Subject: Humanoid robot for our classrooms and stage shows

Hello,

We run robotics classes and stage shows. We own the machines, and our own technicians repair them. We need a two-legged humanoid robot, 1.4 m tall with 24 driven axes, that walks, gestures and dances beside people. We'd take 400 a year.

Two people must be able to lift it, so it may weigh 50 kg at most. With its arms down it has to pass a 600 mm gap between desks. It should balance on one bent leg, swing a lower leg through 90 degrees in a quarter of a second, and carry 2 kg hung from each hand at arm's length. It needn't grasp anything.

A lesson lasts two hours at a mean draw of 230 W. The battery must change without tools and suit our chargers, which serve packs of 46.8 V nominal and 54.6 V full. Our gantry's two slings end in snap hooks of 6 mm wire, and the robot must hang from them. Work is indoors, dry, at 10 to 35 °C, on flat floors.

A teacher standing behind the robot must be able to cut the power to its drives with an emergency stop to ISO 13850, while its computers run on. It should see, hear, speak and show simple information.

Repairs are our largest running cost. A failed joint drive has to come out as one unit, and be replaced with hand tools within half a day. We aim at a price of about €20,000 each, so please keep the number of different spare parts low.

We understand that you have your own sheet-metal, printing, milling, welding, turning and board-assembly shops. You also buy from moulders, forges, foundries, extruders, gear cutters, laminators, and motor and bearing makers.

Kind regards,
Head of Operations

The designer's answer:

**What the dance asks of the joints**

1. **Load cases.** I design for 47 kg, or 461 N.
   - Knee, on one bent leg: about 42 kg stands above it, 0.2 m off its axis, so 42 × 9.81 × 0.2 = 82 N m.
   - Hip roll: its axis lies 125 mm from the middle, so 461 × 0.125 = 58 N m.
   - Hip pitch, in a level bow: 24.5 kg × 9.81 × 0.35 m = 84 N m.
   - Ankle pitch, with all weight on the shoe's tip: 461 × 0.16 = 74 N m.
   - Shoulder, with the arm straight out: 2 kg × 9.81 × 0.50 m = 10 N m, and about 7 for the arm itself.

2. **Twenty-four axes.** Each leg gets six and each arm five; waist and neck have one each. The hands are passive rubber fists, since nothing has to be grasped.

**Two drives for the whole body**

3. **Two module sizes.** One size for each joint would suit the loads better, but the operator would stock many spares. Six large modules (86 mm across, 62 long) drive hip pitch, hip roll and knee. Eighteen small ones (62 across, 60 long) drive the rest.

4. **A ratio of 25:1.** Swinging 90° in 0.25 s with even acceleration and braking peaks at 720°/s. A 100:1 reducer on a 6400 rpm motor gives only 384°/s. Two planetary stages of 5:1 give 1536°/s. With about 0.35 kg m² at the knee, the swing takes some 35 N m, about 10 more for the rotor's own inertia, plus the shank's weight.

5. **Motors.** At 94 % efficiency the large motor must give 145 / 25 / 0.94 = 6.2 N m. A rotor 65 across and 27 long then works at 34 kPa of air-gap shear, and the small one, 44 by 20, at 35 kPa. I take 35 as the limit. To make room for that stack, the large gear set stands inside its rotor: the ring gear is 56 across, in a bore of 58.

| Axis | Asked, N m | Peak / rated, N m |
|---|---|---|
| Hip pitch, hip roll, knee | 84, 58, 82 | 145 / 45 |
| Hip yaw | about 48, estimated | 50 / 15.5 |
| Ankle pitch | 74 | 100 / 31 |
| Ankle roll, weight on the shoe's edge | 461 × 0.05 = 23 | 126 / 39 |
| Shoulder | 17 | 50 / 15.5 |
| Elbow | about 9 | 50 / 15.5 |
| Waist, neck, arm yaw, twist | under 39, estimated | 50 / 15.5 |

The reducers are bought for the same peaks. Twelve M4 hold a large housing by friction to 12 × 3273 N × 0.15 × 0.032 m = 189 N m, since they press on a bearing ring of that radius. Six M3 hold a small one to 48.

**Limbs that are their own skeleton**

6. **Modules between fork ears.** An elbow module hung outside the arm would reach 209 + 38 + 60 = 307 mm from the middle, or 614 mm in all. In a fork the robot is 2 × (209 + 46) = 510 wide. One ear takes the output, and a bearing in the other shares the bending: a 6706 in the arms, a 6806 at hip roll and knee.

7. **Turntables at hip yaw and waist.** These axes have no second ear. Hip pitch and roll at their peaks together bend the hip yaw with √(145² + 145²) = 205 N m, and the small module's own bearing takes 150. A second crossed roller bearing, 70 × 86 × 8, takes 370. The waist gets one of 50 × 66 × 8, for 200. An Oldham disc passes only the torque, so that the two bearings don't fight.

8. **Cast shells.** The links are split A356 castings, with walls of mostly 2.5 mm in the arms and 3 mm in the legs. They are structure and most of the skin in one. Milling them from solid would turn most of the metal into chips, and 400 sets a year don't repay die-casting tools for so many shapes. Investment casting needs only machined seats, rims and holes.

9. **Ankles driven from the calf.** One small module right on the pitch axis gives 50 N m, too little for 74. Two in the calf, each with a 32 mm crank and a rod to the heel, add up to 100 in pitch and keep their mass off the foot. Opposed, they roll it. A rod carries 50 / 0.032 = 1.6 kN with the foot level, and up to about 2.3 kN at 40° of pitch, where its lever shrinks to 22 mm. The steel cross between shank and foot turns on bushes.

**Power, stop and senses**

10. **Battery.** A pack of 13 cells in series matches the chargers. Two such strings, 10 Ah, would hold 468 Wh, or 2.03 h at 230 W, and a fade of 2 % would use up the margin. So the pack has three: 15 Ah and 702 Wh. Its 39 cells, 21.2 mm across and 70 long, lie crosswise in eight layers of up to five. They take 170 of its 177 mm of height and 106 of its 128 of depth, and the latches leave them 75 mm of width. The third string adds 13 × 70 g, which makes the pack 4.1 kg. It slides into the torso frame from behind and latches on both sides. Its socket floats 1 mm each way, so the contacts find each other.

11. **Emergency stop.** A mushroom button stands on the upper back, before a yellow plate 40 mm across. Flat on the button's pad, that plate would cut about 4 mm into the back's curve, so its hub holds it 4.5 mm off. The button's two contacts each hold one of two power switches in series. The computers are fed separately.

12. **Cables.** Every module is hollow, with a throat of 6.9 mm. Leads of 3.5 mm in the arms and 4.5 in the legs run from module to module through the axes or beside them. The waist turns 320°, so its 6.4 mm trunk lies in two loose turns under the battery.

13. **Bought parts.** The main ones are motors, gear sets, bearings, encoder discs, rod ends, battery, computers, two depth cameras, microphones, speakers, display and inertial unit.

**Making**

- Links, torso frame, chest, back, foot plates and metal covers: investment cast in A356, machined and painted. Seats for modules have 0.5 mm of stock.
- Ankle cross: investment cast in 42CrMo4, faced and reamed.
- Module housings, shields, rear plates and lids: turned in 6061. Turntable cups, hubs, spacers and rings are 7075. In a housing, the seats of motor and gears are cut in one chucking.
- Output flanges and rotor shafts: turned in 42CrMo4, with ground bearing seats.
- Cranks milled, rods turned from bar, handle bent from rod.
- Tray and head bracket: laser-cut 5052; the bracket is bent once.
- Face, helmet, abdomen, collar and joint caps: moulded in PC-ABS with drafted walls.
- Cheek plates, grilles, orange panel, the stop's yellow plate and lenses: printed in resin, which needs no tool.
- Hands and shoe uppers: pressed rubber; midsoles: pressed foam.

**Assembly and service**

1. Build and check each module on the bench, with slip and light press fits, screws, pins and retaining compound.
2. Close the pelvis round the waist and hip pitch modules.
3. Build each leg from the shank up and hang it on its hip barrel.
4. Screw the torso frame to the waist; add neck and shoulder modules, electronics, shells and battery.
5. Build each arm from the elbow link up and hang it on its shoulder barrel; fit the head last.

For a repair, a limb's link or the pelvis is unscrewed at its parting, or the torso's shells are taken off for the neck and shoulders, and the module is exchanged whole. Its gears lie behind a bonded stator, so they aren't a field repair.

**Check against the brief**

The model that follows doesn't yet have the stop of category 1, the further dowels, the stop lugs and the guard against a reversed battery that I ask for below. These, and the limits of speed and force beside people, hold up its release. The shoulders and the gantry's slings wait for the buyer's answers.

- Height 1.4 m: met, 1401 mm.
- 600 mm gap: met, about 545 mm at the arms' zero angles, which lean 4° outward. Plumb upper arms make it 510, but the elbows must then bend to keep the hands off the thighs.
- 50 kg: to be weighed. A tally of all pieces, with 4.1 kg for the battery, comes near the design mass of 47 kg.
- 24 axes: met.
- Lower-leg swing: met by calculation, with 720 of 1536°/s, and some 45 N m plus the shank's weight against 145; to be tested.
- One bent leg: inside the peaks at knee and hip roll (82 and 58 N m of 145). At the hip yaw it isn't shown: 48 N m of 50 is an estimate, and the load has to be worked out and tested. All three are above their rated torques, so only for short holds. How long is to be tested.
- 2 kg a hand: lifting is met, with 17 N m of 50. Holding it straight out takes 17 N m against 15.5 rated, so a lasting hold is missed. It would need a longer small motor, which lengthens eighteen modules and alters their links; would short holds do for the buyer?
- Two hours: met by calculation, with 702 / 230 = 3.05 h when new, and 0.8 × 702 = 562 Wh, or 2.4 h, at 80 % of the battery's capacity; to be tested.
- Tool-free battery change: met; its two latches are pinched by hand.
- Chargers: met in voltage, with 13 × 3.6 = 46.8 V and 13 × 4.2 = 54.6 V full; their plug is still to be matched.
- Seeing, hearing, speaking and showing information: met, with cameras, microphones, speakers and display; whether two speakers of 0.5 W are loud enough for a stage is to be tested.
- Walking and dancing, the motors' heat at 35 °C, and the battery's run time at 10 °C: to be tested.
- Beside people: not shown. At a small module's full 2016°/s a hand 0.5 m out moves at 0.5 × 35 = 18 m/s, and the joints can pinch. Limits of speed and force must be worked out before release.
- Few different spares: two modules serve all 24 axes, though many castings differ left and right.
- Gantry hooks: an 8 mm eye on each shoulder takes the 6 mm wire; hanging the robot by its back shell, with 2.5 mm walls, is to be tested. The eyes are 128 mm apart and the head is about 139 wide over its cheek plates, so the slings must be spread above it: how far apart do the buyer's hang?
- Stop to ISO 13850: missed. The button and its yellow background are there, but its circuit cuts the drives at once; conformity is still to be tested. The joints have no brakes, so a stopped robot sinks or falls. As it can fall on someone, this must become a stop of category 1: the robot crouches first, then a safety timer opens both switches, whatever the computers do, and the drivers short the motors' windings on a stored charge to slow its sinking. Should the crouch fail, it can still topple: how far off people must stand, the delay and the sinking have to be worked out and tested.
- Drive exchange in half a day: to be tested. Leads through the axes must have their contacts unlatched and be threaded again, which costs time.
- €20,000: not costed. Two module sizes, cast links, passive hands and printed trim serve it.

Weak spots that stay open: both motors stand at the top of their shear band, and the supplier's curves must confirm them. A small housing's screws grip 48 N m against 50; only the hip yaws get a dowel for it, and the other sixteen seats need one too. No axis has stop lugs, so the controller must keep the ranges; it can't once the drives are cut, so lugs must be added to save the cables. The drivers have no guard against a reversed battery. The pack mates one way up only, but crossed leads would do the same harm, so the power board must get a guard.

design.py (build123d, millimetres) builds the pieces and their assembly, and ends with product, the parts list, where each made piece names the folder of its shop programs. Its other words: bodies: what moves as one, the first standing still; joins: how the copies of a body hold; joints: a tree, each at 0 in the pose drawn; loops: pins that close a linkage; couples: gears, screws, belts and cables; cables: drawn only; order: each copy with the way it comes from, and how far; show: about six seconds of the product at work; yearly: how many are made in a year; spec: the ratings, loads, sizes and flows of such a product; drives: what moves each axis; tools: tool points with their payload; balances: it walks, flies, swims or balances; tolerances: datums, sizes and fits that matter, by piece. Part 1 of 6:

FILE: design.py
"""A 1.4 m biped with 24 axes: cast aluminium exoskeleton, two sizes of hollow planetary joint module, rod-driven ankles.

Each link is drawn for the left side, round its own joint: x forward, y left, z up."""

import math
from collections import defaultdict, namedtuple
from dataclasses import dataclass
from functools import cache

from build123d import *


# ---------------------------------------------------------------- general sizes
GAP = 1  # between links that turn on each other
PILOT = 1.5  # depth to which an output flange enters its link
SLIP = 0.04  # play of a pilot
BOND = 0.06  # play of a bonded seat
TIGHT, PIN_FIT = 0.04, 0.02  # interference of a sun gear in its ground bore, and of a pin in its reamed hole
PEG_LAND, PEG_RELIEF = 0.4, 0.3  # a carrier's pegs are diamond pins: the two driving lands' share of the diameter
CLOSE_PLACE = 0.012  # how far a closely held face may be off, each way
NIP = 0.15  # by which a clamped bearing ring stands out of its seat; its width is held to 0 / -0.12 (ISO 492)
SEAT_STOCK, SEAT_PLAY = 0.5, 0.6  # cast on a module's seat and faced off; the faced round is so much wider than the module
RACE_FIT = 0.01  # interference of a bearing's ring
LEAD = 0.4  # lead-in chamfer
SEAM = 0.4  # between a cover and its neighbour
ARM_WALL, LEG_WALL, COVER_WALL = 2.5, 3, 2.4
HUB_WALL = 4  # under the heads of the output screws
CABLE_MOUTH = 19  # in the middle of each hub
FAR = 600  # beyond any piece
PITCH = {2.5: 0.45, 3: 0.5, 4: 0.7, 5: 0.8, 6: 1, 8: 1.25, 10: 1, 16: 1}  # ISO 261
CLEAR = {2.5: 2.9, 2.9: 3.4, 3: 3.4, 4: 4.5, 5: 5.5, 6: 6.6}  # ISO 273 medium
CAP_HEAD = {2.9: 5.5, 3: 5.5, 4: 7, 5: 8.5, 6: 10}  # ISO 4762
CAP_KEY = {3: 2.5, 4: 3, 5: 4, 6: 5}
SUNK_HEAD = 2.24  # ISO 10642, in diameters
SUNK_KEY = {2.5: 1.5, 3: 2, 4: 2.5, 5: 3}
X, Y, Z = Vector(1, 0, 0), Vector(0, 1, 0), Vector(0, 0, 1)
SIDE_VIEW = Plane((0, 0, 0), (1, 0, 0), (0, -1, 0))  # sketches in x and z
FRONT_VIEW = Plane.YZ  # sketches in y and z

# ---------------------------------------------------------------- joint modules
RATIO = 25  # two stages of 5 : 1
RING_TO_SUN = 4  # in teeth
LIP, WINDING, WINDING_ROOM = 1.5, 2, 2.5
RETAINER_PILOT, RETAINER_PILOT_DEPTH = 70, 1.4  # centres the large module's spigot on its housing
CARRIER_PLATE, PLANET_ROOM = 2, 1  # the room beside both stages' planets, all together
RING_FLANGE, RING_FLANGE_THICK, RING_PILOT_DEPTH, RING_WALL = 78, 1.5, 1.6, 1  # carry the large ring gear, which stands inside its rotor; its wall round the shield
DRIVE_SLOT, DRIVE_SLOT_DEPTH, DRIVE_SLOT_TURN = (39, 7, 2), 2.5, 60  # across the small flange, for a turntable's coupling: length, width, corner
BALL_WIDTH, AIR_GAP, SPRING_ROOM, SPRING_SHEET, SPRING_PRESS = 5, 0.5, 0.6, 0.2, 0.2
TUBE, TUBE_WALL, SHAFT_BORE = 7.938, 0.4, 8.5  # cable tube 5/16 x 0.016 inch; its way leaves both suns a rim of 1.2 tooth depths or more
TUBE_END, TUBE_BUSH, TUBE_BUSH_BORE, THROAT = 0.8, 12, 8.1, 6.9  # the tube ends so far inside the lid, in a bush whose throat is narrower than its own bore
CODE_DISC, CODE_DISC_THICK, CODE_DISC_OFF, CODE_TRACKS = 29, 1, 1.3, 22.5  # nonius disc of 32 pole pairs: outside, thickness, height over the board, circle between its tracks
BRIDGE_ROOM, FET_HEIGHT, PHASE_TURNS, HEAT_PAD_SWEEP = 2.8, 1, (90, 180, 270), 236
BOARD, BOARD_ROOM, LID = 1.6, 3.7, 1.2
LID_SCREW, LID_RIM, LID_TURNS = 2.5, 5.5, (60, 180, 300)
FIN_PITCH, FIN_GROOVE, FIN_DEPTH, FINS = 4, 2, 0.8, 8
SOCKET_CIRCLE, SOCKET_TURN, SOCKET_HEIGHT = 36.6, 30, LID + BOARD_ROOM  # two sockets on each module: in and out
Port = namedtuple("Port", "name thick wide high pin pin_at")  # a socket, the height of its plug over it, and the holes of its power pins
BUS_PORT, TRUNK_PORT, SIGNAL_PORT = Port("Bus", 6, 13, 5.5, 3.1, 4), Port("Trunk", 9, 18, 8, 4, 5.5), Port("Signal", 5, 10, 4, 0.9, 2.5)


@dataclass(frozen=True)
class Module:
    """One size of joint module. Its output face lies on z = 0 and its body below; the levels are depths under that face."""
    name: str
    dia: float
    length: float
    wall: float  # of the link that it is screwed to
    cross: tuple  # crossed roller bearing: bore, outside, width, inner ring
    cross_at: float
    flange: float
    spigot: float
    screw: float
    circle: float
    hub_screw: float
    hub_circle: float
    dowel: float
    tooth: float  # gear module
    sun: int  # teeth
    planet: int
    shift: float  # of the suns' profile
    faces: tuple  # width of the slow and of the fast stage
    peg: tuple  # of the planet carrier in the flange: diameter, length
    peg_circle: float
    ring: float
    ring_pin: tuple  # diameter, length
    pin_circle: float  # where the small module's radial pins end, which leaves its ring gear a rim of 1.2 tooth depths; in the large one, the circle on which the pins stand
    shield_wall: float
    stator: float
    stack: float
    rotor: float
    ball: tuple  # rotor bearing: bore, outside
    disc: tuple  # on the rotor shaft: its distance from the front bearing, thickness
    sleeve: tuple  # of the fast sun, in the shaft: diameter, length
    bridge: tuple  # of the transistors on the driver board: radius, width
    lead: tuple  # of a phase lead: radius of its pad, diameter
    lead_hole: float  # radius at which it passes the rear plate, behind the end winding
    amps: float  # in a phase, at the peak torque
    peak: float  # N m
    rpm: float  # of the motor

    nose = property(lambda m: PILOT + GAP + m.wall)
    cast_nose = property(lambda m: m.nose + SEAT_STOCK)
    lip_at = property(lambda m: m.nose + LIP)
    flanged = property(lambda m: m.cross_at < m.nose)  # the output bearing's own outer ring is spigot and lip
    nested = property(lambda m: m.ring < m.rotor_bore)  # the gear set lies inside the rotor
    gear_at = property(lambda m: m.cross_at + m.cross[2])
    ring_at = property(lambda m: m.gear_at + CARRIER_PLATE)
    shield_at = property(lambda m: m.ring_at + sum(m.faces) + LIP + PLANET_ROOM)
    stack_at = property(lambda m: (m.ring_at + RING_FLANGE_THICK if m.nested else m.shield_at + m.shield_wall) + WINDING_ROOM)
    plate_at = property(lambda m: m.stack_at + m.stack + WINDING_ROOM)
    board_at = property(lambda m: m.length - LID - BOARD_ROOM - BOARD)
    lid_at = property(lambda m: m.board_at + BOARD)
    front_ball_at = property(lambda m: m.shield_at + 1 + SPRING_ROOM)
    rear_ball_at = property(lambda m: m.plate_at - BALL_WIDTH)
    shoulder = property(lambda m: m.cross[1] - 4)  # the housing's bore behind the output bearing
    ledge = property(lambda m: m.stator - 1)  # and before the stator
    shield = property(lambda m: m.ring - 2 * RING_WALL if m.nested else m.ledge)
    plate = property(lambda m: m.dia - 4)
    rotor_bore = property(lambda m: m.rotor - 7)
    lid_circle = property(lambda m: m.plate - LID_RIM - 0.5)
    sun_circle = property(lambda m: m.tooth * m.sun)
    ring_circle = property(lambda m: m.sun_circle * RING_TO_SUN)
    planet_circle = property(lambda m: m.ring_circle - m.tooth * m.planet)


SMALL = Module("Small", dia=62, length=60, wall=3, cross=(35, 51, 8, 42), cross_at=4, flange=43, spigot=48, screw=3, circle=56.5, hub_screw=4, hub_circle=28, dowel=3,
               tooth=0.5, sun=24, planet=36, shift=0.5, faces=(5, 2), peg=(6, 3), peg_circle=26, ring=55, ring_pin=(4, 5), pin_circle=52, shield_wall=1,
               stator=56, stack=20, rotor=44, ball=(12, 21), disc=(1, 7), sleeve=(10, 14), bridge=(17.2, 4), lead=(20.9, 1.7), lead_hole=22.3, amps=32, peak=50, rpm=8400)
LARGE = Module("Large", dia=86, length=62, wall=4, cross=(50, 66, 8, 55.5), cross_at=8, flange=55, spigot=64, screw=4, circle=77, hub_screw=5, hub_circle=36, dowel=4,
               tooth=0.6, sun=21, planet=31, shift=0.55, faces=(12, 3), peg=(8, 4), peg_circle=39, ring=56, ring_pin=(3, 10), pin_circle=75, shield_wall=2,
               stator=80, stack=27, rotor=65, ball=(17, 26), disc=(0.7, 3), sleeve=(13, 12), bridge=(25, 8), lead=(31.6, 2.6), lead_hole=33.3, amps=71, peak=145, rpm=6400)
RATED_SHARE = 0.31  # of the peak torque


def both_sides(half):
    """The corners of a symmetric outline from those at u >= 0."""
    return [*half, *((-c[0], *c[1:]) for c in half[::-1] if c[0])]


def oblong(u0, u1, v0, v1, radius):
    return [(u0, v0, radius), (u1, v0, radius), (u1, v1, radius), (u0, v1, radius)]


# ---------------------------------------------------------------- skeleton: each axis from the one before it
HIP_OUT, HIP_TILT, HIP_ROLL_OUT = 74, 15, 53
HIP_YAW_AT, KNEE_AT, ANKLE_AT = Vector(17, 0, -86), Vector(-26, 0, -237), Vector(-27, 0, -363)
CROSS_DROP, SOLE_DROP = 15, 45
WAIST_UP, NECK_AT = 142, Vector(-18, 0, 296)
SHOULDER_AT, SHOULDER_TILT = Vector(-27, 129, 215), 4
SHOULDER_ROLL_AT, ARM_YAW_AT, ELBOW_AT = Vector(0, 65, -25), Vector(0, 13, -70), Vector(0, 0, -105)
FOREARM_SET, TWIST_AT = 12, Vector(-19, 0, -154)  # the forearm's axis leans forward and passes behind the elbow
RANGES = {"waist": (-230, 90), "neck": (-35, 35), "hip pitch": (-180, 140), "hip roll": (-29, 134), "hip yaw": (-90, 230), "knee": (-30, 137),
          "ankle pitch": (-40, 40), "ankle roll": (-15, 15), "shoulder pitch": (-170, 160), "shoulder roll": (-35, 135), "arm yaw": (-150, 150),
          "elbow": (-125, 42), "forearm twist": (-150, 150)}  # from upright

PELVIS_AT, PELVIS_YAW, PELVIS_PITCH, PELVIS_ROLL = (-64, 255, 675.9), -133, 23, -7
POSE = {"waist": 6, "neck": -2,
        "left hip pitch": -70, "left hip roll": 8, "left hip yaw": -14, "left knee": 56, "left ankle pitch": -14, "left ankle roll": -6,
        "right hip pitch": -38, "right hip roll": -8, "right hip yaw": -8, "right knee": 50, "right ankle pitch": -27, "right ankle roll": -1,
        "left shoulder pitch": -9, "left shoulder roll": 6, "left arm yaw": -37, "left elbow": -54,
        "right shoulder pitch": -19, "right shoulder roll": 64, "right arm yaw": -51, "right elbow": -47, "right forearm twist": -30}

# ---------------------------------------------------------------- forks: a barrel with a module inside turns between two ears
Idler = namedtuple("Idler", "name bore outside width race groove")  # the ball bearing in the idle ear, and (radius, depth) along the cable's groove beside it
ARM_IDLER, LEG_IDLER = Idler("Arm", 30, 37, 4, 32.2, ((20.5, 8), (30, 8), (38, 6))), Idler("Leg", 30, 42, 7, 33.6, ((23, 12), (28, 12), (44, 6)))  # 6706 and 6806
Fork = namedtuple("Fork", "module idler half ear barrel cap")  # half the gap, half the width over the ears, barrel's and cap's diameter
ARM_FORK, HIP_FORK, KNEE_FORK = Fork(SMALL, ARM_IDLER, 34, 46, 71, 56), Fork(LARGE, LEG_IDLER, 36.5, 51, 94, 52), Fork(LARGE, LEG_IDLER, 36.5, 51, 94, 68)
IDLER_FLOAT = 0.5  # room behind an idler's outer ring, which takes up the links' tolerances
STUB_BORE, GROOVE_WIDTH, GROOVE_DEPTH = 26, 8, 5.5  # cable way through the idle ear
CAP_TOP, CAP_SKIRT, CAP_PLAY, CAP_NOTCH = 1.5, 1, 0.25, 9
BARB, BARB_WIDTH, BARB_CREST, BARB_GROOVE, BARB_TURNS, PRY_TURN = 0.35, 6, 0.85, 1.5, (60, 180, 300), 90
# A screw across a parting: its place there, the height of its head's seat, its thread, and whether it runs through a hollow dowel
Tie = namedtuple("Tie", "at seat d dowelled", defaults=(3, False))
HOLLOW_DOWEL, HOLLOW_DOWEL_LENGTH, DOWELLED_EXTRA = {3: 5, 4: 6}, 5, 4  # outside for each thread; its screw is so much longer
DOWEL_PLAY = 0.03  # of a second dowel or a pivot between a link's halves, in its reamed seat
DOWELS_FAR, SLOT_RUN, SLOT_PLAY = 100, 0.4, 0.04  # further from the first, it stands in a slot: its straight length, and the play across it
COVER_SEAT, WEB_REACH = 4, 22

# ---------------------------------------------------------------- turntables: a wide crossed roller bearing over the module takes the bending at hip yaw and waist
Turntable = namedtuple("Turntable", "name bore outside width race well clock")  # the bearing, the well under it in its cup, and the module's turn there
HIP_TABLE, WAIST_TABLE = Turntable("Hip", 70, 86, 8, 74.5, 76, 0), Turntable("Waist", 50, 66, 8, 54.5, 60, 120)  # static moments 370 and 200 N m
TABLE_SINK, TABLE_RING, TABLE_RIM, TABLE_SCREW = 15.5, 3, 7.5, 20  # the module lies so far under the joint; the clamp ring, and the length of its screws
TABLE_TURNS = [half + turn for half in (0, 180) for turn in (-54, -18, 18, 54)]  # four screws in each half of the link
TABLE_AT, DECK_AT, DECK, CUP_WALL, CUP_PLAY, CUP_SCALLOP = PILOT + GAP + TABLE_RING, 15.5, 7, 3.5, 0.2, 9  # the cup's rim stands on a deck in the link
COUPLING, COUPLING_BORE, COUPLING_WEB, COUPLING_FLOAT, TONGUE_PLAY, TONGUE = 35, 14, 2, 0.3, 0.05, 2.4  # an Oldham disc passes the torque and nothing else
TABLE_BOSS, SPACER_RELIEF = 40, 0.3  # the hub's tapped boss stands in the spacer, whose shoulder stays so far clear of the upper link

# ---------------------------------------------------------------- arm; rows are (z, x0, x1, y0, y1, fullness)
SHOULDER_NECK = ((-PILOT, 32, -31, 31, 14), (8, 32, -31, 31, 14), (65, 32, -53, 5, 8))  # y, half width, z0, z1, corner
SHOULDER_PARTING, SHOULDER_CHEEK, SHOULDER_PLATE = -17.5, 27, 6  # the rear half's side walls, so high, run on along its mounting plate to the far side of the screw circle
SHOULDER_TIES = [Tie((SHOULDER_PARTING, 42, 9.5), 6)]
CHEEK_TIES = [Tie((-SHOULDER_PARTING, y, z), 6, 3, True) for y, z in ((14, 22.5), (20, -27))]
YOKE_ROWS = ((-73, -38, 38, -25, 51, 2), (-58, -38.5, 38.5, -26, 51, 2.1), (-40, -43, 43, -32, 47, 3.2), (-20, -45.5, 45.5, -37, 41, 5))
YOKE_TIES = [Tie((0, y, -51), 10, 3, True) for y in (-19, 42)]
ARM_EAR, ARM_CROTCH = 39, 37
UPPER_ARM_ROWS = ((-1, -38, 38, -38, 38, 2), (-35, -38, 38, -39, 39, 2.1), (-60, -37.5, 37.5, -43, 43, 3), (-82, -38, 38, -45.5, 45.5, 4.8))
UPPER_ARM_TIES = [Tie((x, 0, -64.2), 25, 3, True) for x in (-30, 30)]
UPPER_ARM_FLUTE = both_sides([(11, -71, 5), (17, -40, 10)])
ELBOW_ROWS = ((-6, -35, 14, -34, 34, 4), (-30, -45, 4, -34, 34, 3.4), (-54, -52, -5, -32.5, 32.5, 2.8), (-72, -56, 10, -35, 35, 2.3),
              (-92, -57.5, 19, -38, 38, 2.05), (-114, -57.5, 19.5, -38.5, 38.5, 2), (-154, -56.5, 18.5, -37.5, 37.5, 2))
ELBOW_INSET, METAL_COVER = 2.8, 2.2  # the link lies so far under its covers' outside; their wall
ELBOW_COVER = [(-70, -112), (-70, -66), (-46, -66), (-38, -44, 5), (-26, -44, 5), (-12, -72), (30, -78), (30, -112)]
ELBOW_TIES = [Tie((x, 0, z), 10, 3, dowelled) for x, z, dowelled in ((-40, -47, True), (-46, -80, False), (4.5, -83, True))]
ELBOW_STUDS, ELBOW_STUD_LEVEL = ((-36, -66), (-9, -80)), 23
FOREARM_ROWS = ((41, -42.5, 42.5, -42.5, 42.5, 2), (2, -38.5, 38.5, -38.5, 38.5, 2), (-40, -33, 33, -33, 33, 2), (-78, -27, 27, -27, 27, 2))
CUFF, WRIST, WRIST_BORE, WRIST_SCREW = 39, -76, 44, -66
FOREARM_TIE, FOREARM_FLUTE, FLUTE_DEPTH = Tie((0, 29.5, -12), 6), both_sides([(12, -90), (12, -62, 8), (7, -52, 8), (7, 18, 6.5)]), 0.8
PALM_ROWS = ((-76.5, -24, 24, -20, 24, 2.4), (-90, -31, 31, -13, 26, 3), (-114, -35, 35, -8, 26, 4), (-141, -35, 35, -4, 24, 4.5), (-150, -33, 33, 0, 19, 4.5))
FINGER_WIDTH, FINGER_PITCH, KNUCKLE, KNUCKLE_AT = 15, 17, 24, (9, -152)  # four like fingers, in one piece with the palm
FINGER = [(13, -160, 4), (-21, -175, 9), (-42, -154, 9), (-35, -129, 5), (-23, -132, 5), (-25, -151, 3), (-17, -158, 3), (5, -147)]
THUMB = [(-10, -94), (-14, -94), (-32, -114, 6), (-38, -139, 5), (-25, -143, 5), (-19, -123, 4), (-10, -114)]
THUMB_FROM, THUMB_TO, THUMB_ROOT, THUMB_EYE, THUMB_AT = 31, 45, 29, 8, (-4, -103)
HAND_RIBS, HAND_RIB_PITCH, HAND_RIBS_AT = 6, 4, (18, 19, -112)  # short ribs on the back, along the thumb's side
STEM_TOP, STEM_BORE, STEM_SPIGOT, STEM_END, PALM_CORE = -58, 32, 18, -92, oblong(-17, 17, 3, 15, 5)

# ---------------------------------------------------------------- leg
HIP_FORK_AT, HIP_PARTING, HIP_NECK, HIP_EAR, HIP_CROTCH = 11.5, 21, 32, 38, 58
HIP_CRADLE, HIP_CHANNEL = 20, oblong(2, 12, -3.5, 3.5, 1)  # the mounting plate rises so far round the roll module; the cable's way through it
HIP_TIES = [Tie((HIP_PARTING, y, side * z), 12 + dowelled, 4, dowelled) for y, z, dowelled in ((27.5, 42, True), (87.5, 34.5, False)) for side in (1, -1)]
HIP_WEB, HIP_WEB_FROM = [(HUB_WALL, 30), (24, 46), (28, 42), (28, 18), (HUB_WALL, 18)], 12  # y and z of the webs from the cradle to the near lugs, and the x at which they begin
HIP_YOKE_ROWS = ((-89, -41, 76, -52, 52, 2.4), (-60, -41, 74, -50, 50, 2.55), (-35, -40, 69, -41, 41, 4.2))
HIP_YOKE_PARTING, HIP_YOKE_WELL, HIP_YOKE_WALL, HIP_YOKE_SPINE, HIP_YOKE_CHANNEL = -17, 39, 3.5, 24, -75
HIP_YOKE_RIB = 13  # up the middle of the driven ear's hollow root, through which the ear is fed as it freezes
HIP_YOKE_TIES = [Tie((HIP_YOKE_PARTING, side * y, -72), 8, 4, dowelled) for y, dowelled in ((13, False), (27, True)) for side in (1, -1)]
THIGH_ROWS = ((-1, -58, 58, -52, 52, 2.3), (-50, -61, 55, -54, 54, 2.4), (-110, -61, 48, -51, 51, 2.6), (-165, -60, 39, -46, 46, 3.3), (-200, -70, 31, -50, 50, 4.8))
KNEE_EAR, KNEE_BLEND, KNEE_BLEND_FROM = 50, 8, -14  # the corners of the fork's opening are rounded toward the front
KNEE_SLOT = [(90, -180), (-22, -180, 12), (-50, -132), (-58, -108), (-110, -108), (-110, -300), (90, -300)]
THIGH_TIES = [Tie((x, 0, z), 12 + dowelled, 4, dowelled) for x, z, dowelled in ((46.5, -21, False), (-48, -21, True), (34, -106, False), (-51, -94.5, False), (27, -174.5, True))]
THIGH_WINDOW = [(-36, -17, 6), (32, -17, 6), (26, -100, 60), (10, -166, 12), (-34, -158, 12), (-40, -90, 60)]
THIGH_STUDS, THIGH_STUD_LEVEL, THIGH_RIB, COVER_PROUD = ((18, -28), (14, -91), (-26, -91), (1, -148)), 37.5, 5.5, 1.5
THIGH_PANEL, THIGH_FACET = oblong(-21, 21, -62, 62, 12), ((52, -22), (38, -158))
SHANK_ROWS = ((30, 8, 34, -14, 14, 3), (12, -5, 52, -20, 20, 3), (-20, -25, 53, -29, 29, 3), (-42, -29, 51, -33.5, 33.5, 3), (-62, -30, 48, -34, 34, 3), (-74, -32, 47, -44, 44, 3), (-88, -42, 47, -53, 53, 3.4),
              (-122, -62, 46, -54.5, 54.5, 3.6), (-160, -72, 43, -54.5, 54.5, 3.4), (-200, -70, 38, -53.5, 53.5, 3.4), (-250, -58, 29, -47.5, 47.5, 3.2),
              (-300, -44, 20, -39, 39, 2.8), (-340, -38, 4, -37, 37, 3.6))  # drawn in behind the ankle, where the heel's post rises
ANKLE_EAR, ANKLE_WIDTH, ANKLE_GAP, ANKLE_CROTCH = 16, 37, 19, 40
CALF_TOP, CALF_FOOT, SHANK_SIDE = -59, -300, 29.5
ANKLE_DRIVES = {"upper": Vector(-4, 32, -128), "lower": Vector(-8, -32, -195)}  # their output faces
CROSSING_AT, CROSSING = (-50, -150), 22  # window where the cable changes sides
SHANK_TIES = [Tie((x, 0, z), 12 + dowelled, 4, dowelled) for x, z, dowelled in ((30, -66, True), (28, -164, False), (-54, -184, False), (-20, -256, False), (-12, -311, True))]
CALF_STUDS = ((16, -68), (26, -92), (14, -236), (-8, -284))
ROD_NOTCH = [(-90, -215), (-33, -215, 6), (-19, -234, 10), (-19, -310), (-90, -310)]
CALF_SCALLOP = [(-20, -79, 3), (14, -79, 6), (14, -156, 3), (7, -156, 3), (2, -92, 6), (-20, -88, 3)]
CRANK, CRANK_HUB, CRANK_EYE, CRANK_BOSS, HEEL_POST, HEEL_POST_ROOT, HEEL_POST_TIP = 32, 48, 20, 5, 32, 19, 16
BALL, BALL_NECK, STUD, STUD_COLLAR, EYE, EYE_WIDTH, EYE_SHANK, EYE_THREAD = 14, 8, 10, (14, 2), 20, 7, 26, 11  # rod end M6 on a hardened ball stud M10 x 1
Stud = namedtuple("Stud", "out thread")  # from its seat to the ball's centre; length of its thread
CRANK_STUD, HEEL_STUD = Stud(6.2, PILOT + CRANK_BOSS), Stud(8.5, 18)
ROD, ROD_THREAD, ROD_ENGAGED, JAM_NUT = 9.525, 15, 9, (10, 3)  # 3/8 inch bar, bought quenched and tempered; ISO 4035 M6
ROD_NECK, ROD_RELIEF = 4.7, 3  # a fully rounded thread relief: diameter, width
PIVOT, PIVOT_LENGTH, PIVOT_THREAD, BUSH = 10, 50, 13, (10, 12, 9, 18)  # ISO 7379 shoulder screw; flanged composite bush
CROSS_BARREL, PITCH_HEAD_AT, ROLL_HEAD_AT = 20, 27, 26
FOOT_PLATE = [(142, 14, 10), (110, 32, 30), (-62, 32, 18), (-62, -32, 18), (110, -32, 30), (142, -14, 10)]
FOOT_LEVEL, FOOT_THICK, FOOT_KEEL, OUTSOLE = -25, 5, -11.5, 6
SHOE_ROWS = ((-42, -73, 154, -47, 47, 3), (-34, -76, 158, -49, 49, 3), (-24, -77, 160, -50, 50, 3), (-12, -76, 150, -50, 50, 3), (-2, -75, 126, -49.5, 49.5, 3),
             (6, -75, 98, -49, 49, 3), (14, -76, 76, -48, 48, 3), (24, -78, 66, -47, 47, 3))
SHOE_TOP_LINE, TOE_CAP_FROM, HEEL_CAP_TO = [(-90, 21), (-56, 21, 12), (-36, 0, 14), (34, 0, 14), (58, 17), (90, 17), (90, 40), (-90, 40)], 92, -58
SOLE = [(157, 36, 30), (60, 50, 200), (-75, 41, 32), (-75, -41, 32), (60, -50, 200), (157, -36, 30)]

# ---------------------------------------------------------------- pelvis, torso, head; rows are (z, x on the centre line, x and y of each corner, y at the side)
PELVIS_FRONT = ((-47, 30, 29, 12, 20, 19, 22), (-28, 54, 52, 19, 38, 31, 36), (15, 64, 62, 24, 47, 46, 54), (58, 68, 65, 30, 44, 60, 68),
                (96, 62, 59, 28, 38, 66, 76), (122, 51, 48, 23, 31, 58, 67))
PELVIS_REAR = ((-47, -26, -25, 12, -18, 19, 22), (-28, -50, -48, 19, -36, 31, 36), (15, -66, -64, 24, -48, 46, 54), (58, -70, -67, 30, -45, 60, 68),
               (96, -62, -59, 28, -38, 66, 76), (122, -51, -48, 23, -31, 58, 67))
PELVIS_FLOOR, PELVIS_ROOF, WAIST_DRUM, WAIST_BORE = -45, 118, 86, 78
PELVIS_TIES = [Tie((0, y, z), 17 + dowelled, 4, dowelled) for y, z, dowelled in ((0, -37, True), (-53, 66, False), (53, 66, False), (-56, 94, False), (56, 94, True))]
Inlay = namedtuple("Inlay", "corners floor")  # a recess as seen from the front, and the x of its floor
PELVIS_SCOOP, REAR_LAMP = Inlay(both_sides([(17, -14, 3), (13, 38, 3)]), 54), Inlay(oblong(-22, 22, 52, 64, 4), -64)
HUB_BOARD, HUB_BOARD_AT, HUB_BOARD_SCREWS = (52, 60), Vector(51, 0, 72), ((0, -25), (-10.5, 25), (10.5, 25))
HUB_PORTS = {"trunk": (TRUNK_PORT, 0, 11, -1), "left leg": (BUS_PORT, -19, -18, -1), "right leg": (BUS_PORT, 19, -18, -1),
             "waist": (BUS_PORT, -19, 12, -1), "inertial unit": (SIGNAL_PORT, 19, 12, -1)}  # place on the board, and whether the lead leaves up or down
INERTIAL_UNIT, INERTIAL_SCREWS = (-42, -52, -19, 19, 76, 98), ((-14, 87), (14, 87))
TORSO_PARTING = SHOULDER_AT.X
TORSO_FRONT = ((-8, 58, 56, 22, 42, 40, 25, 56, 64), (4, 80, 78, 26, 62, 50, 44, 72, 86), (30, 98, 96, 29, 78, 56, 56, 85, 99), (70, 108, 106, 36, 87, 60, 62, 91, 105),
               (100, 112, 109, 42, 92, 62, 62, 94, 109), (140, 115, 111, 34, 103, 57, 56, 97, 113), (168, 113, 109, 38, 98, 78, 52, 103, 118), (200, 101, 98, 40, 79, 96, 44, 111, 120),
               (235, 76, 74, 42, 52, 100, 30, 111, 117), (262, 44, 43, 44, 25, 96, 10, 105, 112), (276, 14, 13, 44, 3, 86, -6, 94, 102), (282, -12, -13, 40, -17, 70, -20, 76, 84))
TORSO_REAR = ((-8, -76, -74, 22, -60, 56, 64), (4, -104, -102, 30, -78, 74, 86), (30, -124, -122, 50, -92, 89, 99), (70, -131, -129, 54, -98, 95, 105), (100, -134, -132, 56, -101, 98, 109),
              (140, -137, -134, 58, -104, 102, 113), (168, -137, -134, 58, -104, 106, 118), (200, -134, -131, 58, -102, 108, 120), (235, -126, -123, 56, -96, 105, 117),
              (262, -108, -106, 52, -82, 99, 112), (276, -82, -80, 48, -62, 89, 102), (282, -50, -49, 40, -40, 72, 84))
TORSO_FLOOR, WAIST_MOUTH = -6, 96
BELLY_LINE = both_sides([(31, 147, 6), (72, 92, 10), (150, 112), (150, TORSO_FLOOR)])  # the abdomen lies inside these
LOIN_LINE = both_sides([(150, 103), (150, TORSO_FLOOR)])
NECK_MOUTH, NAPE = both_sides([(24, 232, 20), (52, 254, 20), (54, 300)]), oblong(-71, 20, -54, 54, 28)
COLLAR_ROWS = ((228, -72, 74, -54, 54, 3.2), (245, -70.5, 60, -52.5, 52.5, 3.2), (262, -69, 40, -51, 51, 3.2), (278, -67, 30, -49, 49, 3), (297, -62, 26, -45, 45, 2.8))
COLLAR_RIBS = (-26, -11)
SHOULDER_DRUM, SHOULDER_RIM, SHOULDER_RIM_BACK = 80, 96, 7
DISPLAY_AT, DISPLAY_TILT, DISPLAY, DISPLAY_DEPTH, BEZEL = Vector(108, 0, 181), 16, 52, 8, 60
SPEAKER_SLOT, SPEAKER, SPEAKER_AT = Inlay([(57, 238, 4), (97, 238, 4), (93, 252, 4), (62, 252, 4)], 31), 20, (77, 245)
ORANGE_PANEL, BELLY_WINDOW = Inlay(both_sides([(25, 139, 5), (32, 118, 5), (16, 90, 5)]), 107), Inlay(oblong(-28, 28, 17, 33, 4), 86)
PANEL_SCOOP, HIP_EAR_FLAT = Inlay(both_sides([(18, 135, 2), (15, 127, 2)]), 112), Inlay(oblong(-22, 22, -56, 60, 10), 61)
VENT, BELLY_SLOTS, BELLY_SLOT_PITCH, FLANK_SLOTS, FLANK_SLOT_PITCH, FLANK_SLOT_FROM = 2, 11, 6, 7, 7.5, 28.5
VENT_FRAME, VENT_FRAME_WIDTH, VENT_FRAME_PROUD = both_sides([(47, 160), (38, 58, 8), (14, 43, 8)]), 5, 1.5
CAMERA_FRAME = both_sides([(38, 70), (33, 12, 6)])  # the vents' frame runs on round the belly camera
BELT_SEAM, HEM, STEP = [(58, 91), (70, 87.5), (112, 96), (112, 97), (70, 88.5), (58, 92)], 8, 0.6  # a seam round the abdomen's flanks, and a stepped hem along the chest's lower edge
SLEEVE_HALF, SLEEVE_WALL, SLEEVE_FLOOR, SLEEVE_ROOF, FRAME_FRONT, FRAME_BACK, FRAME_TOP = 50, 3.5, 28, 206, 26, -96, 256
FRAME_FOOT = 8  # thickness of the frame's floor over the waist's hub, which takes the upper body's bending
TOWER, FRAME_POST, TRAY_SCREWS, LOIN_SCREW, BACK_SCREW = oblong(-56, 19, -39, 39, 28), 57.5, (50, 145), 50, 145
SHIM, SHIM_OUTSIDE = 0.5, 9  # between the back's posts and the frame; peeled to the gap, which frame, tray, chest and back set to 0.25 to 0.75
WING_SCREWS = [(side * 67, z) for z in (122, 160) for side in (1, -1)]
BACK_TIES = [Tie((TORSO_PARTING, side * y, z), seat, 4) for y, z, seat in ((88, 264, 22), (94, 128, 32)) for side in (1, -1)]
LOIN_TIES = [Tie((TORSO_PARTING, side * y, z), 2.4, 2.9) for y, z in ((99, 84), (87, 26)) for side in (1, -1)]
BATTERY_FRONT, BATTERY_BACK, BATTERY_PLAY, LATCH_AT, LATCH, LATCH_BITE = -4, -132, 0.4, (-80, 117), 12, 1.6
BATTERY_STOP, BATTERY_STOP_THICK = 5, 4  # a ledge down each side of the sleeve, on which the battery bottoms
SHEET, TRAY, POWER_BOARD, POWER_BOARD_UP, STANDOFF = 2.28, oblong(-74, 74, 36, 184, 10), (90, 130), 112, 10
BATTERY_SOCKET, BATTERY_SOCKET_AT, BATTERY_PIN, BATTERY_PIN_AT, SHROUD_IN, CONTACT_IN = (26, 10), (0, -20), 4.5, 8, 14, 9  # its leads end at that place on the power board
CROSSBAR_AT, CROSSBAR, SOCKET_FLOAT, SHROUD_WALL = Vector(0, 0, 140), (4.5, 24), 1, 1.2  # the socket floats in a bar across the sleeve: thickness, height
SOCKET_FLANGE, SOCKET_SCREWS, SHOULDER_SCREW = (50, 16, 4), 40, (4, 5, 9, 2.5)  # shoulder and head: diameter, length
BATTERY_PAD, PAD_SQUEEZE, PAD_AT, PAD_LEVELS, PAD_SPREAD = (80, 12, 3), 0.9, -50, (60, 175), 28  # six foam strips of 60 N each centre the battery and hold it down
COMPUTERS = {"Main computer": ((24, 72, 56), 72), "AI computer": ((36, 70, 62), 139)}  # depth, width, height; level
POWER_PORTS = {"trunk": (TRUNK_PORT, 0, -52, -1), "left arm": (BUS_PORT, -24, 54, 1), "right arm": (BUS_PORT, 24, 54, 1), "neck": (BUS_PORT, 0, 54, 1), "braking resistor": (BUS_PORT, 27, -54, -1),
               "main computer": (SIGNAL_PORT, -22, -55, -1), "AI computer": (SIGNAL_PORT, -12, 55, 1), "stop button": (SIGNAL_PORT, 12, 55, 1)}
RESISTOR, RESISTOR_AT, RESISTOR_FOOT, RESISTOR_SCREWS = (14, 28, 14), (-54, 76), 2, ((10, 9), (-10, -9))
HANDLE, HANDLE_HALF, HANDLE_BEND, HANDLE_RISE, HANDLE_AT, HANDLE_RAKE = 12.7, 66, 26, 43, Vector(-95, 0, 269), 60
LUG, LUG_EYE, LUG_THICK, LUG_AT = 18, 8, 9, (64, 290)  # an eye on each shoulder
STOP_AT, STOP_PAD, STOP_WALL, STOP_HEAD, STOP_HEIGHT, STOP_BODY = Vector(-121, -78, 232), 28, 5, 30, 16, 24  # the mushroom stands clear of the back on its pad
STOP_PLATE, STOP_PLATE_THICK, STOP_PLATE_RISE = 40, 2, 6.5  # its yellow background, on which the button sits: diameter, thickness, height over the pad
HEAD_PARTING = 18
HEAD_FRONT = ((-3, 103, 101, 14, 70, 29, 35), (18, 108, 105, 18, 66, 44, 50), (45, 106, 102, 22, 68, 53, 60), (85, 112, 106, 30, 72, 59, 66), (108, 113, 107, 30, 72, 60, 67),
              (145, 104, 98, 28, 68, 55, 63), (175, 85, 80, 24, 56, 43, 50), (194, 59, 56, 15, 42, 26, 31), (203, 30, 29, 5, 24, 9, 11))
HEAD_REAR = ((-3, -22, -21, 14, -6, 29, 35), (18, -38, -35, 20, -14, 43, 50), (45, -54, -49, 26, -22, 52, 60), (85, -67, -61, 30, -29, 58, 66), (108, -69, -63, 30, -30, 59, 67),
             (145, -62, -56, 28, -26, 55, 63), (175, -44, -40, 24, -17, 43, 50), (194, -20, -17, 15, -4, 26, 31), (203, 6, 7, 5, 12, 9, 11))
JAW_LINE = [(130, -1), (92, 1), (HEAD_PARTING, 38), (-90, 48), (-90, -20), (130, -20)]  # the head is open below it
VISOR, BROW_WINDOW, BROW_LINE = Inlay(both_sides([(34, 74, 4), (39, 89, 4)]), 93), Inlay(oblong(-26, 26, 157, 169, 4), 84.5), 100
MICROPHONES_AT, MICROPHONE_PITCH, MICROPHONE_PORT, MICROPHONE_BOARD = Vector(105, 0, BROW_LINE + 0.5), 12, 1.4, (44, 7, 2)  # their four ports open in the brow's seam
FACE_FACETS = ([(33, 76, 1), (53, 96, 1), (33, 92, 1)], [(30, 62, 5), (50, 82, 2), (47, 50, 8), (22, 28, 2)])  # shallow hollows at the visor's ends and on the cheeks
CHEEK = [(20, 146, 6), (42, 142, 12), (46, 66, 20), (86, 22, 10), (120, 19), (120, 1), (92, 2), (20, 38)]
EAR_PORT, EAR_PORT_AT = 5, (31, 63.4, 135)
HEAD_TIES = [Tie((HEAD_PARTING, side * y, z), 2.4, 2.9) for y, z in ((56, 70), (51, 154)) for side in (1, -1)]
NECK_POST, NECK_POST_BORE, NECK_POST_HEIGHT, BRACKET_FRONT, BRACKET_HALF, BRACKET_TOP = 60, 42, 56, 74, 25, 172
HEAD_GATE, GATE_RELIEF = (65.5, 108), (8, 0.3)  # each shell's rim is relieved where the other is gated
FACE_SCREWS, BRACKET = [(side * 17, z) for z in (108, 121, 134) for side in (1, -1)], 4.76
CAMERA, CAMERA_NOSE, CAMERA_TAB, CAMERA_SCREWS, LENS_PITCH = (7.6, 46, 12), (2.7, 40, 8), 3, ((12, -11), (-12, -11)), 15  # depth, width, height of its body and of its lens bar
PANE, PANE_LEDGE, VIEW_FLARE = 1, 1.5, 10  # a flat pane lies right before the lenses, in a recess that leaves them 58 degrees of height
BROW_CAMERA_UP, BELLY_CAMERA_AT = 163, Vector(BELLY_WINDOW.floor - CAMERA_NOSE[0] - 0.2, 0, 25)
DRAFT, SHUT_OFF = 1.5, 3.5  # lean of a moulded wall, and of an edge along which cavity and core shut on each other


# ================================================================ modelling helpers
Cut = namedtuple("Cut", "kind at way d depth along", defaults=(Vector(),))  # a machined round feature: its mouth, its way into the piece, and a slot's straight length
Casting = namedtuple("Casting", "body room recesses parting")  # outer body, what the core forms, what the cavity forms, parting plane


def block(x0, x1, y0, y1, z0, z1):
    return Solid.make_box(abs(x1 - x0), abs(y1 - y0), abs(z1 - z0), Plane((min(x0, x1), min(y0, y1), min(z0, z1))))


def post(d, at, way, length, draft=0):
    plane = Plane(Vector(at), z_dir=way)
    return Solid.make_cone(d / 2, d / 2 + length * math.tan(math.radians(draft)), length, plane) if draft else Solid.make_cylinder(d / 2, length, plane)


def ring_of(circle, turns):
    return [Vector(circle / 2 * math.cos(math.radians(t)), circle / 2 * math.sin(math.radians(t))) for t in turns]


def outline(corners):
    """A face through corners (u, v) or (u, v, radius)."""
    face = Face(Wire.make_polygon([c[:2] for c in corners]))
    for u, v, radius in (c for c in corners if len(c) > 2):
        face = face.fillet_2d(radius, [face.vertices().sort_by_distance((u, v, 0))[0]])
    return face


def prism(plane, corners, length, draft):
    """With draft it grows by that angle on its way."""
    face = outline(corners)
    if not draft:
        return Solid.extrude(plane * face, plane.z_dir * length)
    grown = inset(corners, -abs(length) * math.tan(math.radians(draft)))
    return Solid.make_loft([plane * face.outer_wire(), plane.offset(length) * outline(grown).outer_wire()], ruled=True)


def along_x(corners, x0, x1, draft=0):
    return prism(FRONT_VIEW.offset(x0), corners, x1 - x0, draft)


def along_y(corners, y0, y1, draft=0):
    return prism(SIDE_VIEW.offset(-y0), corners, y0 - y1, draft)


def along_z(corners, z0, z1, draft=0):
    return prism(Plane.XY.offset(z0), corners, z1 - z0, draft)


def inset(corners, by):
    """The outline drawn in by so much."""
    points = [Vector(*c[:2]) for c in corners]
    hand, moved = math.copysign(1, sum(a.cross(b).Z for a, b in zip(points, points[1:] + points[:1]))), []
    for k, (corner, p) in enumerate(zip(corners, points)):
        a, b = (p - points[k - 1]).normalized(), (points[(k + 1) % len(points)] - p).normalized()
        q = p - (a + b).cross(Z) * (hand * by / (1 + a.dot(b)))
        moved.append((q.X, q.Y, *corner[2:]))
    return moved


def chamfered(profile):
    """Points (radius, z) of a closed profile given as (diameter, z) or (diameter, z, chamfer)."""
    corners, points = [Vector(p[0] / 2, p[1]) for p in profile], []
    for k, (given, here) in enumerate(zip(profile, corners)):
        neighbours = corners[k - 1], corners[(k + 1) % len(corners)]
        points += [here + (n - here).normalized() * given[2] for n in neighbours] if len(given) > 2 else [here]
    return [(p.X, p.Y) for p in points]


def half_section(profile):
    """The sketch that is revolved about z."""
    return Face(Wire.make_polygon([(r, 0, z) for r, z in chamfered(profile)]))


def revolved(profile):
    return Solid.revolve(half_section(profile), 360, Axis.Z)


def turned(profile, cuts=()):
    with BuildPart() as piece:
        revolve(half_section(profile), Axis.Z)
        if cuts:
            add(cutters(cuts), mode=Mode.SUBTRACT)
    return piece.part


def sleeve(bore, outside, z0, z1):
    return turned([(bore, z0), (outside, z0), (outside, z1), (bore, z1)])


def tap_drill_depth(cut):
    return cut.depth + 1.6 * PITCH[cut.d]


def cutters(cuts):
    """What the tools take away. drill: a through hole; flat: a counterbore; pocket: a milled round; seat: the same with a lead-in;
    floor: a faced round; back: the same behind a wall; groove: an undercut at a pocket's floor; journal: a round left standing; ream: a dowel hole; slot: an oblong one;
    tap: a blind thread; thread: a through thread; sink: a 90 degree countersink."""
    solids = []
    for cut in cuts:
        d, depth = cut.d, cut.depth
        if cut.kind == "slot":
            a, r = cut.along.length / 2, (d + SLOT_PLAY) / 2
            solids.append(frame(cut.at, cut.way, cut.along) * joined(block(-a, a, -r, r, 0, depth), *(post(2 * r, X * end, Z, depth) for end in (a, -a))))
            continue
        if cut.kind == "tap":
            core, end = d - PITCH[d], tap_drill_depth(cut)
            side = [(d, 0), (d, depth), (core, depth), (core, end), (0, end + 0.3 * core)]
        elif cut.kind == "ream":
            side = [(d, 0), (d, depth), (d - 0.2, depth), (d - 0.2, depth + 0.6), (0, depth + 0.6 + 0.3 * (d - 0.2))]
        elif cut.kind == "sink":
            side = [(d, -depth), (d, 0), (0, d / 2)]
        elif cut.kind == "seat":
            side = [(d + 2 * LEAD, 0), (d, LEAD), (d, depth), (0, depth)]
        elif cut.kind == "journal":
            side = [(d - 2 * LEAD, 0), (d, LEAD), (d, depth), (d + 6, depth), (d + 6, -1), (0, -1)]
        else:
            side = [(d, 0), (d, depth), (0, depth)]
        solids.append(Plane(Vector(cut.at), z_dir=cut.way) * revolved([(0, side[0][1]), *side]))
    return solids


def sunk_hole(d, at, way, depth):
    return [Cut("drill", at, way, CLEAR[d], depth), Cut("sink", at, way, SUNK_HEAD * d, 0.2)]


def tapped(d, at, way, engaged):
    """A blind thread for a screw that enters so far."""
    return Cut("tap", at, way, d, round(engaged + 1.6 * PITCH[d], 1))


def point_in(place, point):
    return (place * Pos(Vector(point))).position


def way_in(place, way):
    return point_in(place, way) - place.position


def placed(place, cuts):
    return [c._replace(at=point_in(place, c.at), way=way_in(place, c.way), along=way_in(place, c.along)) for c in cuts]


def frame(at, z_dir, x_dir=None):
    return Location(Plane(origin=Vector(at), x_dir=x_dir, z_dir=z_dir))

def fair(rows, count):
    """So many rows at even steps, on curves that pass through the given rows and never overshoot them."""
    steps = [math.hypot(b[0] - a[0], max(abs(v - u) for u, v in zip(a[1:], b[1:]))) for a, b in zip(rows, rows[1:])]
    rates = [[(v - u) / h for u, v in zip(a, b)] for a, b, h in zip(rows, rows[1:], steps)]
    slopes = [rates[0], *([2 * p * q / (p + q) if p * q > 0 else 0 for p, q in zip(a, b)] for a, b in zip(rates, rates[1:])), rates[-1]]
    out = []
    for i in range(count):
        s, k = i * sum(steps) / (count - 1), 0
        while k < len(steps) - 1 and s > steps[k]:
            s, k = s - steps[k], k + 1
        t, h = s / steps[k], steps[k]
        out.append([(1 + 2 * t) * (1 - t) ** 2 * a + t * (1 - t) ** 2 * h * p + t * t * (3 - 2 * t) * b + t * t * (t - 1) * h * q
                    for a, b, p, q in zip(rows[k], rows[k + 1], slopes[k], slopes[k + 1])])
    return out


def lofted(rings, wall):
    """A smooth solid through level rings of points, drawn in by wall."""
    wires = []
    for k, ring in enumerate(rings):
        below, above, points = rings[max(k - 1, 0)], rings[min(k + 1, len(rings) - 1)], []
        for i, p in enumerate(ring):
            out = (ring[(i + 1) % len(ring)] - ring[i - 1]).cross(Z).normalized()
            rise = above[i] - below[i]
            points.append(p - out * wall * min(math.hypot(1, rise.dot(out) / rise.Z), 4))
        wires.append(Wire([Edge.make_spline(points, periodic=True, parameters=list(range(len(points) + 1)))]))
    return Solid.make_loft(wires)


@cache
def skin(rows, wall=0, count=20):
    """A limb through rows (z, x0, x1, y0, y1, n); n is how full the section is: 2 an ellipse, 6 nearly square."""
    rings, ways = [], ring_of(2, (135 + 360 * k / 28 for k in range(28)))
    for z, x0, x1, y0, y1, n in fair(rows, count):
        reach = [(abs(w.X) ** n + abs(w.Y) ** n) ** (-1 / n) for w in ways]
        rings.append([Vector((x0 + x1 + (x1 - x0) * w.X * r) / 2, (y0 + y1 + (y1 - y0) * w.Y * r) / 2, z) for w, r in zip(ways, reach)])
    return lofted(rings, wall)


def ear_rows(z, x, radius, half, way, about="y", n=6):
    """Rows that round a fork off about its axis at (x, z), going up (way 1) or down (-1)."""
    rows = []
    for turn in (0, 18, 36, 52, 66, 78):
        s, c = math.sin(math.radians(turn)), math.cos(math.radians(turn))
        across, along = radius * c, half * (1 - s ** n) ** (1 / n)
        dx, dy = (across, along) if about == "y" else (along, across)
        rows.append((z + way * radius * s, x - dx, x + dx, -dy, dy, n - (n - 3.4) * s * s))
    return tuple(rows)


@cache
def hull(rows, parting, wall=0, count=26):
    """The front or rear half of a body with soft creases, through rows (z, x, x1, y1, x2, y2, ..., y): x on the centre line,
    the corners, and y at the parting, which it passes by 4. It is drawn in by wall."""
    way, grid = math.copysign(1, rows[0][1] - parting), []
    for z, middle, *creases, side in fair(rows, count):
        half = [Vector(middle, 0, z), *(Vector(x, y, z) for x, y in zip(creases[::2], creases[1::2])), Vector(parting - 4 * way, side, z)]
        corners = [*(Vector(p.X, -p.Y, z) for p in half[:0:-1]), *half]
        fine = [*(a + (b - a) * t for a, b in zip(corners, corners[1:]) for t in (0, 0.18, 0.5, 0.82)), corners[-1]]
        grid.append([fine[0], *((a + b * 4 + c) / 6 for a, b, c in zip(fine, fine[1:], fine[2:])), fine[-1]])
    wires = []
    for k, row in enumerate(grid):
        below, above, last = grid[max(k - 1, 0)], grid[min(k + 1, count - 1)], len(row) - 1
        outs = [(row[min(i + 2, last)] - row[max(i - 2, 0)]).cross(Z).normalized() * way for i in range(last + 1)]
        outs[0], outs[-1] = -Y, Y
        leans = [math.atan2((b - a).dot(out), a.Z - b.Z) for a, b, out in zip(above, below, outs)]
        sink = min(map(math.sin, leans), key=abs)
        points = [p - (Z * sink + out * min((1 - math.sin(lean) * sink) / math.cos(lean), 3)) * wall for p, out, lean in zip(row, outs, leans)]
        wires.append(Wire([Edge.make_spline(points, parameters=list(range(last + 1))), Edge.make_line(points[-1], points[0])]))
    return Solid.make_loft(wires)


def beyond(plane, stock=0):
    """All that lies on the plane's positive side, and stock more."""
    return Solid.make_box(2 * FAR, 2 * FAR, FAR, Plane(plane.from_local_coords((-FAR, -FAR, -stock)), plane.x_dir, plane.z_dir))


def whole(shapes):
    """The result of a boolean as one shape."""
    solids = shapes.solids()
    return solids[0] if len(solids) == 1 else Compound(solids)


def common(a, b):
    return whole(a.intersect(b))


def less(a, *others):
    return whole(a.cut(*others))


def joined(a, *others):
    return whole(a.fuse(*others))


def shell_of(casting, cuts=()):
    """A cast or moulded shell: its outer body, hollowed, recessed and machined."""
    with BuildPart() as shell:
        add(casting.body)
        for room in casting.room:
            add(room, mode=Mode.SUBTRACT)
        if casting.recesses:
            add(casting.recesses, mode=Mode.SUBTRACT)
        if cuts:
            add(cutters(cuts), mode=Mode.SUBTRACT)
    return shell.part


def other_hand(piece):
    with BuildPart() as mirrored:
        add(piece)
        mirror(about=Plane.XZ, mode=Mode.REPLACE)
    return mirrored.part


# ================================================================ joint module: made pieces
HUB_TURNS, PIN_TURNS, POST_TURNS, DOWEL_TURN = range(30, 360, 60), (60, 180, 300), (0, 120, 240), 180
CASE_TURNS = {SMALL: range(0, 360, 60), LARGE: range(15, 360, 30)}
CASE_ENGAGED = {SMALL: 5.5, LARGE: 6.5}
HUB_ENGAGED = {SMALL: 6, LARGE: 8}
DOWEL_LENGTH, TUBE_AT, PEG_HEAD_AT, PEG_THREAD, PEG_SCREW = 8, 6, 5.5, 8, {SMALL: 10, LARGE: 12}
RING_PIN_AT, RING_PIN_TURNS, RING_CHAMFER, KEYWAY_PLAY = 7, {SMALL: range(0, 360, 90), LARGE: range(0, 360, 60)}, 1.5, 0.6
RETAINER_TURNS, PLATE_TURNS, SHORT_SCREW, HEAD_SUNK = (30, 210), (0, 120, 240), 6, 0.2
CUP_DOWEL = ring_of(SMALL.circle, [90])[0]  # in a hip's turntable cup; it stands in a radial slot of the small housing, and takes its torque beside the screws


def housing_profile(m):
    """A finned tube. The output bearing goes in from the front, against its own flange or a shoulder; behind that the bores widen to the rear: ring gear, shield, stator, rear plate."""
    floor, well = -m.gear_at - 0.3 * m.flanged, -m.lip_at - NIP - RETAINER_PILOT_DEPTH
    if m.flanged:
        seat = m.cross[1] + RACE_FIT
        mouth = [(seat, -m.lip_at, 0.3), (m.dia, -m.lip_at, 0.3)]
    else:
        seat = m.cross[1] - RACE_FIT
        mouth = [(seat, well, 0.3), (RETAINER_PILOT, well), (RETAINER_PILOT, -m.lip_at - NIP, 0.3), (m.dia, -m.lip_at - NIP, 0.3)]
    if m.nested:
        ring_seat = [(m.ledge + SLIP, -m.ring_at), (m.shoulder, -m.ring_at, 0.3)]
    else:
        ring_seat = [(m.ring + SLIP, -m.ring_at, RING_CHAMFER - 0.2), (m.shoulder, -m.ring_at)]
    return [*mouth, (m.dia, -m.lid_at + 0.2, 0.3), (m.plate, -m.lid_at + 0.2, LEAD), (m.plate, -m.plate_at), (m.stator + BOND, -m.plate_at, 0.3),
            (m.stator + BOND, -m.stack_at), (m.ledge + SLIP, -m.stack_at), *ring_seat, (m.shoulder, floor), (seat, floor)]


def fin_grooves(m):
    """(diameter, z0, z1) of each groove between the cooling fins."""
    return [(m.dia - 2 * FIN_DEPTH, -m.gear_at - 2 - FIN_PITCH * k - FIN_GROOVE, -m.gear_at - 2 - FIN_PITCH * k) for k in range(FINS)]


def retainer_screws(m):
    return [p - Z * m.nose for p in ring_of(m.circle - 0.8, RETAINER_TURNS)]


def housing_cuts(m):
    return [*(tapped(m.screw, p - Z * m.lip_at, -Z, CASE_ENGAGED[m]) for p in ring_of(m.circle, CASE_TURNS[m])),
            *(tapped(LID_SCREW, p - Z * LIP, -Z, SHORT_SCREW - LIP) for p in retainer_screws(m)),
            *[Cut("slot", CUP_DOWEL - Z * m.lip_at, -Z, m.dowel, DOWEL_LENGTH - m.wall - LIP + 0.5, CUP_DOWEL.normalized() * SLOT_RUN)] * (m is SMALL)]


def plate_screws(m):
    """(head, way out) of the three screws through the housing's wall that hold and clock the rear plate."""
    return [(way * (m.dia / 2 - HEAD_SUNK) - Z * (m.board_at - 2), way) for way in ring_of(2, PLATE_TURNS)]


def wall_cuts(m):
    return [cut for head, out in plate_screws(m) for cut in sunk_hole(LID_SCREW, head, -out, (m.dia - m.plate) / 2)]


def ring_pin_cuts(m):
    """Pins stand in the ring gear's keyways, and take its torque beside the bond: four through the small housing's wall, six through the large one's front."""
    if m.nested:
        return [Cut("ream", p - Z * m.lip_at, -Z, m.ring_pin[0] - PIN_FIT, m.ring_at - m.lip_at + 0.6) for p in ring_of(m.pin_circle, RING_PIN_TURNS[m])]
    return [Cut("ream", way * m.dia / 2 - Z * (m.gear_at + RING_PIN_AT), -way, m.ring_pin[0] - PIN_FIT, m.ring_pin[1]) for way in ring_of(2, RING_PIN_TURNS[m])]


def keyways(m):
    """Where each pin ends in its keyway."""
    ways = ring_of(2, RING_PIN_TURNS[m])
    if m.nested:
        return [Plane(way * m.pin_circle / 2 - Z * (m.ring_at + RING_FLANGE_THICK), way, Z) for way in ways]
    return [Plane(way * m.pin_circle / 2 - Z * (m.gear_at + RING_PIN_AT), Z, way) for way in ways]


def make_housing(m):
    with BuildPart() as housing:
        revolve(half_section(housing_profile(m)), Axis.Z)
        for root, z0, z1 in fin_grooves(m):
            revolve(half_section([(root, z0), (m.dia + 2, z0), (m.dia + 2, z1), (root, z1)]), Axis.Z, mode=Mode.SUBTRACT)
        add(cutters(housing_cuts(m) + ring_pin_cuts(m) + wall_cuts(m)), mode=Mode.SUBTRACT)
    return housing.part


def retainer_profile(m):
    """Clamps the large output bearing's outer ring, and is the module's spigot, piloted in the housing. Two screws hold it on the bench, and the link's twelve draw it tight."""
    bore, top, pilot, clear, end = m.flange + 0.3, -PILOT - GAP - 1, RETAINER_PILOT - SLIP / 2, m.cross[1] + 0.4, -m.lip_at - RETAINER_PILOT_DEPTH
    return [(bore, top, 0.2), (m.spigot - SLIP, top, LEAD), (m.spigot - SLIP, -m.nose), (m.dia, -m.nose, 0.3), (m.dia, -m.lip_at), (pilot, -m.lip_at), (pilot, end, 0.2), (clear, end),
            (clear, -m.lip_at), (m.cross[1] - 4, -m.lip_at), (m.cross[1] - 4, -m.lip_at + 0.3), (bore, -m.lip_at + 0.3)]


def retainer_cuts(m):
    return [*(Cut("drill", p - Z * m.nose, -Z, CLEAR[m.screw], LIP) for p in ring_of(m.circle, CASE_TURNS[m])), *(cut for p in retainer_screws(m) for cut in sunk_hole(LID_SCREW, p, -Z, LIP))]


def flange_profile(m, stock=0):
    """Pilot, bearing seat, and a bell mouth for the cable. The seat is shorter than the ring; stock is left on it for grinding."""
    way, socket, seat, end = round(TUBE - 2 * TUBE_WALL, 1), round(TUBE + BOND, 1), m.cross[0] + RACE_FIT + 2 * stock, NIP - m.gear_at
    return [(CABLE_MOUTH - 1, 0), (m.flange - SLIP, 0, LEAD), (m.flange - SLIP, -m.cross_at), (seat, -m.cross_at),
            (seat, end, LEAD + stock), (socket, end, LEAD), (socket, -TUBE_AT), (way, -TUBE_AT), (way, -TUBE_AT + 1)]


def carrier_pegs(m):
    """The tips of the pegs on the planet carrier's posts."""
    return [p + Z * (m.peg[1] - m.gear_at) for p in ring_of(m.peg_circle, POST_TURNS)]


def flange_cuts(m):
    """The carrier's three pegs drive the flange, and a screw in each draws the two together on the output bearing's inner ring."""
    pegs = ring_of(m.peg_circle, POST_TURNS)
    return [*(tapped(m.hub_screw, p, -Z, HUB_ENGAGED[m]) for p in ring_of(m.hub_circle, HUB_TURNS)),
            *(cut for p in pegs for cut in (Cut("flat", p, -Z, CAP_HEAD[m.screw] + 0.5, PEG_HEAD_AT), Cut("drill", p, -Z, CLEAR[m.screw], m.gear_at))),
            *(Cut("ream", p, -Z, m.dowel - PIN_FIT, DOWEL_LENGTH - HUB_WALL + 0.5) for p in ring_of(m.hub_circle, [DOWEL_TURN])),
            *(Cut("ream", p + Z * (NIP - m.gear_at), Z, *m.peg) for p in pegs)]


FLANGE_SLOT = Rot(0, 0, DRIVE_SLOT_TURN)


def slotted(profile, cuts, slot):
    """A turned piece with a slot for the coupling disc's tongue; slot is the middle of its mouth."""
    with BuildPart() as piece:
        add(turned(profile, cuts))
        with BuildSketch(Plane(slot)):
            RectangleRounded(*DRIVE_SLOT)
        extrude(amount=-DRIVE_SLOT_DEPTH, mode=Mode.SUBTRACT)
    return piece.part


def make_cable_tube(m):
    return sleeve(TUBE - 2 * TUBE_WALL, TUBE, TUBE_END - m.length, -TUBE_AT)


def tube_bush_casting():
    """Carries the tube's rear end in the lid, whose outside is z = 0. Its bell mouth stands still, and keeps the cable off the turning rim."""
    top, floor, seat = LID + 1.1, TUBE_END - 0.2, TUBE_BUSH + 0.1
    body = revolved([(0, top), (TUBE_BUSH + 3, top), (TUBE_BUSH + 3, LID), (seat, LID), (seat, -1, 0.3), (0, -1)])
    journal = revolved([(0, top + 1), (TUBE_BUSH_BORE + 0.4, top + 1), (TUBE_BUSH_BORE + 0.4, top), (TUBE_BUSH_BORE, top - 0.2), (TUBE_BUSH_BORE, floor), (0, floor)])
    bell = revolved([(0, floor), (THROAT, floor), (THROAT, floor - 0.3), (THROAT + 0.6, -0.1), (THROAT + 1.7, -0.6), (THROAT + 3.2, -1), (0, -1)])
    return Casting(body, [journal], [bell], parting_at(Z * top, -Z))
